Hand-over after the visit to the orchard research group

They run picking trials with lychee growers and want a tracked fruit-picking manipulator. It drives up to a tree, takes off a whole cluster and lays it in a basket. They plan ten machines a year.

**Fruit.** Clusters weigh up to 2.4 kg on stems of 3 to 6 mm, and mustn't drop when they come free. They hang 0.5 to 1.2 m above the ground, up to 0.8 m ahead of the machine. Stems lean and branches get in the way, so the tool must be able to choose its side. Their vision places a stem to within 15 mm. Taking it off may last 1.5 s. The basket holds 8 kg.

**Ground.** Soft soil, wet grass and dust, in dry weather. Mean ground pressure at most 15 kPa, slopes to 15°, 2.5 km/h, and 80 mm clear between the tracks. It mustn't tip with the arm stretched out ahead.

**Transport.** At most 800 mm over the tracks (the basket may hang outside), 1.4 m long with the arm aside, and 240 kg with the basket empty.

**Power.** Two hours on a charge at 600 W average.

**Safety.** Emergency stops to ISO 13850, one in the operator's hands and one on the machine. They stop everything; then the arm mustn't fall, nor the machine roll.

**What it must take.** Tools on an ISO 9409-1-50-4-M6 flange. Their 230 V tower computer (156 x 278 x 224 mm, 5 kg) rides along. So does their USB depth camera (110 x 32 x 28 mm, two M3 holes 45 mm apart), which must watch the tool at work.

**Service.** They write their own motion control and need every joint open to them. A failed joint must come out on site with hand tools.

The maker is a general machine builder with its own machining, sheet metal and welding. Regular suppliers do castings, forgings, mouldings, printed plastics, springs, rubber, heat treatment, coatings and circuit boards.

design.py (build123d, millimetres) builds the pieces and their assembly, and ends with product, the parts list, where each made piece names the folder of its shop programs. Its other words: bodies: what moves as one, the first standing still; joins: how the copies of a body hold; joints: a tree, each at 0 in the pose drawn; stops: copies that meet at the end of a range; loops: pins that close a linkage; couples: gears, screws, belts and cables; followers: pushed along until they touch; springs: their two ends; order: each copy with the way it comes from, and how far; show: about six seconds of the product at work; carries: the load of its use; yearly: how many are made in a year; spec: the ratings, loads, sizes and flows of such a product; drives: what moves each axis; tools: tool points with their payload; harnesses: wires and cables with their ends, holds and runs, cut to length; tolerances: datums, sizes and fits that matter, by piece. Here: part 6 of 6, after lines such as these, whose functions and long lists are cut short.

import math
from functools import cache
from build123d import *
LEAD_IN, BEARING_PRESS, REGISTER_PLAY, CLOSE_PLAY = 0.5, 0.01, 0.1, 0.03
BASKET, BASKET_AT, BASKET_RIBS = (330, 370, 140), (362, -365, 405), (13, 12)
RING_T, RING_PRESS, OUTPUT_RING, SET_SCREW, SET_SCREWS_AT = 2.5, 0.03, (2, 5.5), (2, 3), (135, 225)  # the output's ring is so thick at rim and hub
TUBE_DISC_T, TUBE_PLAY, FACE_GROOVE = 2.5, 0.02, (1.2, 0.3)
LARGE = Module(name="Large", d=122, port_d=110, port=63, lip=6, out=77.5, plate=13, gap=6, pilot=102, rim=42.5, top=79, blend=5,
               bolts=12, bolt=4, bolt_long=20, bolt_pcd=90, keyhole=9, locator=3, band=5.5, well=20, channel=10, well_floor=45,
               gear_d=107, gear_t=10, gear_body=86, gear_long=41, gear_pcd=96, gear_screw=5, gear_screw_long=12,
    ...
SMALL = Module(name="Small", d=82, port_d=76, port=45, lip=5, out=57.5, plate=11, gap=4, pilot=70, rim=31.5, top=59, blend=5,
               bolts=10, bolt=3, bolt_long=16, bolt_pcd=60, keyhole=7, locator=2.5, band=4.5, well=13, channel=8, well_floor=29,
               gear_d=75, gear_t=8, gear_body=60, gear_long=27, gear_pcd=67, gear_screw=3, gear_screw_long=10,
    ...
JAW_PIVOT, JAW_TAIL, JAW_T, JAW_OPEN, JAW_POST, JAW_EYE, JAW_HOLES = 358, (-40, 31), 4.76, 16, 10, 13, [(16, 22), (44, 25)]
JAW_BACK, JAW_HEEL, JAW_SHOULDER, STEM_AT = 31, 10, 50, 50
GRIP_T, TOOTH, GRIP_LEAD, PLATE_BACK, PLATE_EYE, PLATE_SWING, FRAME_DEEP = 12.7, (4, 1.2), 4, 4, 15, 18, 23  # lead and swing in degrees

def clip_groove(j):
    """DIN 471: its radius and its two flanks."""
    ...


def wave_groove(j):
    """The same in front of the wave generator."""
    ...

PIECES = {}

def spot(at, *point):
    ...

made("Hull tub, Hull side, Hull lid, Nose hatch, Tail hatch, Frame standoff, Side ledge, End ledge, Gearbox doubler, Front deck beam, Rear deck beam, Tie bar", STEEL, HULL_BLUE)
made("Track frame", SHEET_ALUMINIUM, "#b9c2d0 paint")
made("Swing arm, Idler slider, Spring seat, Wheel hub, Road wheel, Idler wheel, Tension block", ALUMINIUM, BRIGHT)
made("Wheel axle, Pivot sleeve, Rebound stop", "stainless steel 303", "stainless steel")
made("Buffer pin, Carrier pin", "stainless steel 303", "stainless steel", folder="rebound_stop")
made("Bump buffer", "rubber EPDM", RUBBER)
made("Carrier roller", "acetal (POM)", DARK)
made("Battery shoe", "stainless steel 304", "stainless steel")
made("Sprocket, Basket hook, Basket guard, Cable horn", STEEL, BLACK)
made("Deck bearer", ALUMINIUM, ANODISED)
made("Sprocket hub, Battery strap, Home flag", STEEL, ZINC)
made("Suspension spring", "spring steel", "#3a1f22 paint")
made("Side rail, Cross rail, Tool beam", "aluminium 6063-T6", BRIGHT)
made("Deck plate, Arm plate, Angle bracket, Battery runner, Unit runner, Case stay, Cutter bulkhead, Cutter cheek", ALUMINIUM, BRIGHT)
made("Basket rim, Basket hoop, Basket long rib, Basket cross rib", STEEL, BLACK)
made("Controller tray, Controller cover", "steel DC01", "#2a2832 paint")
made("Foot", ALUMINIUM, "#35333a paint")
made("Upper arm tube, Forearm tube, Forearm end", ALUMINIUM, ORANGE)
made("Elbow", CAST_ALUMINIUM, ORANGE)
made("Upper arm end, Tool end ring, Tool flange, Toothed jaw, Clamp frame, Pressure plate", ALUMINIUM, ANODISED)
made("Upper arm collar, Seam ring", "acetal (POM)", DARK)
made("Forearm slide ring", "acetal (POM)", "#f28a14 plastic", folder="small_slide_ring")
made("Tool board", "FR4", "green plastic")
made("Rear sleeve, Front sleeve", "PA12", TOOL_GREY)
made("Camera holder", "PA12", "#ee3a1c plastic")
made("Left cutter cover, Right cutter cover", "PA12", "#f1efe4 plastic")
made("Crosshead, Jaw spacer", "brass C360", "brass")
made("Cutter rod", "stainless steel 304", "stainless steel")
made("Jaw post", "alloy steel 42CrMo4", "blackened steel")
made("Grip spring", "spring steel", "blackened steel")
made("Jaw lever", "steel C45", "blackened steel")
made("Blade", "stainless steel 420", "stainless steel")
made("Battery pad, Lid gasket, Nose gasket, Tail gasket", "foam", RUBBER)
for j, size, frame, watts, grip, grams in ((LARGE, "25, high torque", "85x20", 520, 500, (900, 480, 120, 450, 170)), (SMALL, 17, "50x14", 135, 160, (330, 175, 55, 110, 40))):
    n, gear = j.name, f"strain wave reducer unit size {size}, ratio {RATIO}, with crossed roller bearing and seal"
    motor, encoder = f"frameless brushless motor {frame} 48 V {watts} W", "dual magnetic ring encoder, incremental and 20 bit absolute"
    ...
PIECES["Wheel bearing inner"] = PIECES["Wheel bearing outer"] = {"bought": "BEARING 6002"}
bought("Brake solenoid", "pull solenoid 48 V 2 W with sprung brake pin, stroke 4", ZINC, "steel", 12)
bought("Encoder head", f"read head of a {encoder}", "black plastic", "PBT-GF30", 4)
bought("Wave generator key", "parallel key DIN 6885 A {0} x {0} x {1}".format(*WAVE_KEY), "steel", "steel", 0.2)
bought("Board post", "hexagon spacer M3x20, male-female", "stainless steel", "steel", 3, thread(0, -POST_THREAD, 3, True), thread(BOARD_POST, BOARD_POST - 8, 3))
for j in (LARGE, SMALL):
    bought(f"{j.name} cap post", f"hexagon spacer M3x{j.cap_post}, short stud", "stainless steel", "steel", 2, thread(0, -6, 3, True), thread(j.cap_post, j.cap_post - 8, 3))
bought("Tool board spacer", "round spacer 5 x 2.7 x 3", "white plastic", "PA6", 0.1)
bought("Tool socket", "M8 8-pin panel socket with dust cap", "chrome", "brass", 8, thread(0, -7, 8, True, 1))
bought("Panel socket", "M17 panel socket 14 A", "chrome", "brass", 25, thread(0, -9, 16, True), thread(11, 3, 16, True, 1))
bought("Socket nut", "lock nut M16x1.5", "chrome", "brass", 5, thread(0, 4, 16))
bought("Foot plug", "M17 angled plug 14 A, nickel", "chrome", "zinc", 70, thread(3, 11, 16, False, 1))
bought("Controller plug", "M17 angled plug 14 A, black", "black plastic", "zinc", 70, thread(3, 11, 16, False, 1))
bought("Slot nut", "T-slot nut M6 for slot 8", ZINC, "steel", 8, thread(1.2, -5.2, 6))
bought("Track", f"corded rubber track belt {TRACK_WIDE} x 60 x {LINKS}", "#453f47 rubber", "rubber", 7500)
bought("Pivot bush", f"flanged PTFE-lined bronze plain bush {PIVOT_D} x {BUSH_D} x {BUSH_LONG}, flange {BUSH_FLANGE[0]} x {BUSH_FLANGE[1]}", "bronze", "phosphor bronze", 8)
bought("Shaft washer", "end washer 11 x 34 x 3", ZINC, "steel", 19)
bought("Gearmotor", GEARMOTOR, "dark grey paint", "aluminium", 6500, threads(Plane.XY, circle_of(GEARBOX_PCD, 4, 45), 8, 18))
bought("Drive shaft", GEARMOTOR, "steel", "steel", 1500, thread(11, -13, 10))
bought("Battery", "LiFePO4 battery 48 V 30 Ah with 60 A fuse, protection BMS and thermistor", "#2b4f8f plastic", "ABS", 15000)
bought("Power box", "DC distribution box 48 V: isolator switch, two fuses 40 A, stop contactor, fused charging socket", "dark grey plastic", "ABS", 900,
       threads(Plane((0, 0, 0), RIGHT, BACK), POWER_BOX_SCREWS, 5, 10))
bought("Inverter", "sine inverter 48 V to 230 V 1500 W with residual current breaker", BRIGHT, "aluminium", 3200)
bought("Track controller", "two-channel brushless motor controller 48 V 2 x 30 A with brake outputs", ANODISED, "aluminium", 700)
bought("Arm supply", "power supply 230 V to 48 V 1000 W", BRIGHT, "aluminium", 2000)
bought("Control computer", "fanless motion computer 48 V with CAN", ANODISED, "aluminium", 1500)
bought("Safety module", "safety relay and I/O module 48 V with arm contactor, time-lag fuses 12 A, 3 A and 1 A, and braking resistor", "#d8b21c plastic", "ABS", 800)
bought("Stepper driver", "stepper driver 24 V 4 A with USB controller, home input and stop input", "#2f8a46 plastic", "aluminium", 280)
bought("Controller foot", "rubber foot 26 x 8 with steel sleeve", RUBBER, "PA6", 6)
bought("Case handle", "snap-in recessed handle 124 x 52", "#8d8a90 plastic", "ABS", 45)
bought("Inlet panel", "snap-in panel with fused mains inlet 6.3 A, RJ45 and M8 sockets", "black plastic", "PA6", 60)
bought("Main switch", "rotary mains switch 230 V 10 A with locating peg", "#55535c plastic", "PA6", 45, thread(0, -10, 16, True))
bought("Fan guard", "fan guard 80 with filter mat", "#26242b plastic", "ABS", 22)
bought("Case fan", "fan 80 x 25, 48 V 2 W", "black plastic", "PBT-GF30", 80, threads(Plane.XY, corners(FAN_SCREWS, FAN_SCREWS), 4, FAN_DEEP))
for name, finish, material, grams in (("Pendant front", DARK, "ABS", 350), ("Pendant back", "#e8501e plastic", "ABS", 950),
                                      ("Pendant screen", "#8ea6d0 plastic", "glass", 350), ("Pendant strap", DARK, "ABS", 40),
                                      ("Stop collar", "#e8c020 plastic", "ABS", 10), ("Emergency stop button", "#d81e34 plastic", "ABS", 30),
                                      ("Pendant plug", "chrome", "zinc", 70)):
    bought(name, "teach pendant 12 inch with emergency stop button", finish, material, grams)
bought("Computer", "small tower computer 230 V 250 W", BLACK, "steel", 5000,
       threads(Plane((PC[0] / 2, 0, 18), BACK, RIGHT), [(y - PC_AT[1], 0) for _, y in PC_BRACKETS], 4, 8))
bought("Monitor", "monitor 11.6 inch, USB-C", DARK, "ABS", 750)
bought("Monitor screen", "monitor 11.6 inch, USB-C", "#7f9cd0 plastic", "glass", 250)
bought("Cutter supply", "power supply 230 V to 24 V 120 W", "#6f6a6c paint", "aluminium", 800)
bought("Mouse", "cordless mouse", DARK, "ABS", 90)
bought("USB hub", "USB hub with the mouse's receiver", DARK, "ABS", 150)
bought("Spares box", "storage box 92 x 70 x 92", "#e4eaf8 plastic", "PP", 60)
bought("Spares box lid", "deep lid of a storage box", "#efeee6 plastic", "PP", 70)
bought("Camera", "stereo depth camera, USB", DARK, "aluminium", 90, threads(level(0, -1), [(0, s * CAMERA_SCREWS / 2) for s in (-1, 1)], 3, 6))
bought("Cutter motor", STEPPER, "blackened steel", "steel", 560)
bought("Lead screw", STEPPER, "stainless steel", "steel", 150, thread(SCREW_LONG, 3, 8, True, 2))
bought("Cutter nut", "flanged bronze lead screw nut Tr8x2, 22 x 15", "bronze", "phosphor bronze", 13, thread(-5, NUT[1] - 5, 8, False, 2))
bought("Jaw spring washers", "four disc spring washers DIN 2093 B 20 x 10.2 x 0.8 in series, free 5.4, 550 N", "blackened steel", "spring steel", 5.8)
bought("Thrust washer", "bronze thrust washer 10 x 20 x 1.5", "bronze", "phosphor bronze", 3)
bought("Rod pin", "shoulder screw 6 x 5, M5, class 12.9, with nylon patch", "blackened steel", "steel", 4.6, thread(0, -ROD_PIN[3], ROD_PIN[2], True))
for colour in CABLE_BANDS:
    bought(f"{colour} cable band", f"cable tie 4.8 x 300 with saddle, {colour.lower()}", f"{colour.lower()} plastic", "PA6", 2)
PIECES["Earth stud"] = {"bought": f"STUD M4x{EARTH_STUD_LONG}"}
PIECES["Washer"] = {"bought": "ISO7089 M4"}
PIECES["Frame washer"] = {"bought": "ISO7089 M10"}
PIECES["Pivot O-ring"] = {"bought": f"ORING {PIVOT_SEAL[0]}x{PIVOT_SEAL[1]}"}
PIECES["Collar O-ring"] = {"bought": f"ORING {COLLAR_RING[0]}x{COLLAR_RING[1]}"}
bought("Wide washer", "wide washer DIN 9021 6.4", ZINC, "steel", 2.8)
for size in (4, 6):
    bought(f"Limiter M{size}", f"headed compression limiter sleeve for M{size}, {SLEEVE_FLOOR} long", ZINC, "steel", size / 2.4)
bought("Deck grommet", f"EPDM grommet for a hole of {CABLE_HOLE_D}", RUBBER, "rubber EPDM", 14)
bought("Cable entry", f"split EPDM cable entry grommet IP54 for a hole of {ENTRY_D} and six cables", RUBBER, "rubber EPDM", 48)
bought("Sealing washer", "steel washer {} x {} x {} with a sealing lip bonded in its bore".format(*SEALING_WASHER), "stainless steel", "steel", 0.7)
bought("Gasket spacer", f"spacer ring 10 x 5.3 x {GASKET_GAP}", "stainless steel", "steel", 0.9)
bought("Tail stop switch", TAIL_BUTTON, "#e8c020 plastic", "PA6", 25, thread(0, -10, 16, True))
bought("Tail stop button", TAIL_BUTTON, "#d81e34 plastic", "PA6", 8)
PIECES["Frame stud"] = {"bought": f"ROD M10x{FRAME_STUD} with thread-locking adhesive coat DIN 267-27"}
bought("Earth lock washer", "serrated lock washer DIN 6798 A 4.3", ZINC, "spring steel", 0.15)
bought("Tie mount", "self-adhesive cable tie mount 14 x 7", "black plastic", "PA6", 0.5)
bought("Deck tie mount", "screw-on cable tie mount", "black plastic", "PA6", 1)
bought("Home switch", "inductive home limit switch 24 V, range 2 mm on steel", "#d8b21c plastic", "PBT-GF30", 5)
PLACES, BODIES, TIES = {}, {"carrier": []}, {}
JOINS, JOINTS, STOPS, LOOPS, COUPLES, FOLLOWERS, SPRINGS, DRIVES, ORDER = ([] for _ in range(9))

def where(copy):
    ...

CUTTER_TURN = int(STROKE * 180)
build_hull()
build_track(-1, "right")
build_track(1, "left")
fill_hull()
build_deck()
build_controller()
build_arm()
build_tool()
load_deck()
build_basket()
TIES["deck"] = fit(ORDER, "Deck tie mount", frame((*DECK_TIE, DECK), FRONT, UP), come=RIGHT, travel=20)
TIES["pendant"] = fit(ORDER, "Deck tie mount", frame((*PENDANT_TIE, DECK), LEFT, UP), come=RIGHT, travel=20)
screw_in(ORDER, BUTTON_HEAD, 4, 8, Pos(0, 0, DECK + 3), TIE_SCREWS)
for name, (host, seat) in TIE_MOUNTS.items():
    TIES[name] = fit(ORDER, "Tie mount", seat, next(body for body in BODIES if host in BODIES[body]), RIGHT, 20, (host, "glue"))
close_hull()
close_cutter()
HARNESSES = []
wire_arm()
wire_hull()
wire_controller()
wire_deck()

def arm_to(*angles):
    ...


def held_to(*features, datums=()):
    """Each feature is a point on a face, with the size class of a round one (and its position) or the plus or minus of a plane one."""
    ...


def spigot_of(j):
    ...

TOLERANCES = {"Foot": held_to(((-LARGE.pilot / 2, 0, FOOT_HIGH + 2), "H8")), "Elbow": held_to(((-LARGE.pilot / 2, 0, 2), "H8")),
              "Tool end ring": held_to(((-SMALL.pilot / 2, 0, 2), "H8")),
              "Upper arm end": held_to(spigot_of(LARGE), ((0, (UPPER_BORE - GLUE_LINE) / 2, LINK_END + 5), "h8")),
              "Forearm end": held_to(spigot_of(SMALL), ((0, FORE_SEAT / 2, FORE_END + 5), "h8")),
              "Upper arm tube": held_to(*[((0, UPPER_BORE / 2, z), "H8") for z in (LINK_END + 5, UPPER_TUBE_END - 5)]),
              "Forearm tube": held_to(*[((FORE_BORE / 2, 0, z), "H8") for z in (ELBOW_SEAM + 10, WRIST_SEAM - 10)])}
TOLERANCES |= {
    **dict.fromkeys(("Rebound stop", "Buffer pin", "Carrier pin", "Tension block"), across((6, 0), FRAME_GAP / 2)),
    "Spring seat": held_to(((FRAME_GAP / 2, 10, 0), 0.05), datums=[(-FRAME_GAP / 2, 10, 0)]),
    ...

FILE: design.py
# What centres rotor and tube in the gear, and what sets the heights of springs, brake pin and encoder rings
for j in (LARGE, SMALL):
    gear_bore, shield_rim, journal = (0, j.gear_body / 2, j.gear_back - 2), (0, (j.register - CLOSE_PLAY) / 2, j.step + 2), (0, (j.bearing[0] + BEARING_PRESS) / 2, j.step + 2)
    hub_seat, disc_rim = (0, j.hub_d / 2, j.plate - 1), (0, (j.tube_disc - TUBE_PLAY) / 2, 1)
    TOLERANCES |= {
        f"{j.name} housing": held_to((gear_bore, "H7"), ((0, j.seat_d / 2, j.web - 2), "H6", 0.02), ((0, j.register / 2, j.step + 2), "H7", 0.02),
                                     ((0, j.seat_d / 2 - 0.7, j.web - j.bearing[2]), 0.05), ((j.port + 2, j.pilot / 2, 0), "H8"),
                                     datums=[(0, j.register / 2 - 2, j.step), gear_bore]),
        f"{j.name} shield": held_to((shield_rim, "js6"), ((0, (j.bearing[1] + CLOSE_PLAY) / 2, j.step + 2), "JS6", 0.02),
                                    ((0, j.bearing[1] / 2 - 1, j.hub_top - 1), 0.05), ((0, j.bearing[1] / 2, j.hub_top), 0.05),
                                    ((0, j.register / 2 - 2, j.shield_top), 0.05), datums=[(0, j.register / 2 - 2, j.step), shield_rim]),
        f"{j.name} rotor shaft": held_to(((0, j.bearing[0] / 2 + 0.5, j.web), 0.05), ((0, j.clip[0] / 2 + 0.15, clip_groove(j)[2]), 0.05),
                                         ((0, j.clip[0] / 2 + 0.15, wave_groove(j)[1]), 0.05), ((0, (j.bearing[0] + BEARING_PRESS) / 2, j.gear_back), "js5"),
                                         ((0, (j.ring_bore + RING_PRESS) / 2, j.ring_at + 1), "js6"),
                                         datums=[(0, j.bearing[0] / 2 + 0.5, j.step), journal]),
        f"{j.name} brake spacer": held_to(((0, j.bearing[0] / 2 + 1, j.star_at), 0.05), datums=[(0, j.bearing[0] / 2 + 1, j.step + j.bearing[2])]),
        f"{j.name} output flange": held_to(spigot_of(j), (hub_seat, "H7"), ((0, j.tube_disc / 2, 1.5), "H7", 0.03), ((0, j.tube_pcd / 2, TUBE_DISC_T), 0.03),
                                           datums=[(0, j.tube_disc / 2, j.plate - 2), hub_seat]),
        f"{j.name} output tube": held_to((disc_rim, "js6"), ((0, (j.tube[0] - TUBE_PLAY) / 2, j.out + j.output_ring_at + 2), "js6", 0.05),
                                         datums=[(0, j.tube_pcd / 2, TUBE_DISC_T), disc_rim])}

product = {
    "name": "Tracked fruit picking robot with a six-axis arm",
    "yearly": 10,
    "pieces": PIECES,
    "bodies": BODIES,
    "joins": JOINS,
    "joints": JOINTS,
    "stops": STOPS,
    "loops": LOOPS,
    "couples": COUPLES,
    "followers": FOLLOWERS,
    "springs": SPRINGS,
    "drives": DRIVES,
    "tools": [{"on": "Toothed jaw-1", "at": spot(where("Toothed jaw-1"), STEM_AT, 0, GRIP_T / 2), "payload_kg": 2.4}],  # with cutter and camera: 21 N m at the wrist, 133 at the shoulder
    "carries": [{"on": [f"Basket cross rib-{k + 1}" for k in range(BASKET_RIBS[1])], "newtons": 80}],  # a full basket
    "harnesses": HARNESSES,
    "tolerances": TOLERANCES,
    "order": ORDER,
    "show": [
        {"move": {"left track": 300, "right track": 300}, "seconds": 1.2},
        {"move": arm_to(-8, 27, -28, -4, 22, 15), "seconds": 1.2},
        {"move": {"cutter": CUTTER_TURN}, "seconds": 1},
        {"move": arm_to(20, -20, 10, 30, 0, 0), "seconds": 1.2},
        {"move": arm_to(38, -22, 44, 47, 2, -45), "seconds": 1},
        {"move": {"cutter": 0}, "seconds": 1},
        {"move": arm_to(0, 0, 0, 0, 0, 0), "seconds": 1.2},
    ],
    "spec": {"grams": 190000, "volts": 48, "watts": 600, "run_hours": 2, "use": "vehicle, outdoor",
             "work": [{"drive": "cutter", "by": "motor", "out": "left jaw", "travel": JAW_OPEN, "newtons": 2 * (180 + 90) * STEM_AT, "rated": 900}]},  # both jaws cut and grip a stem of 6
}
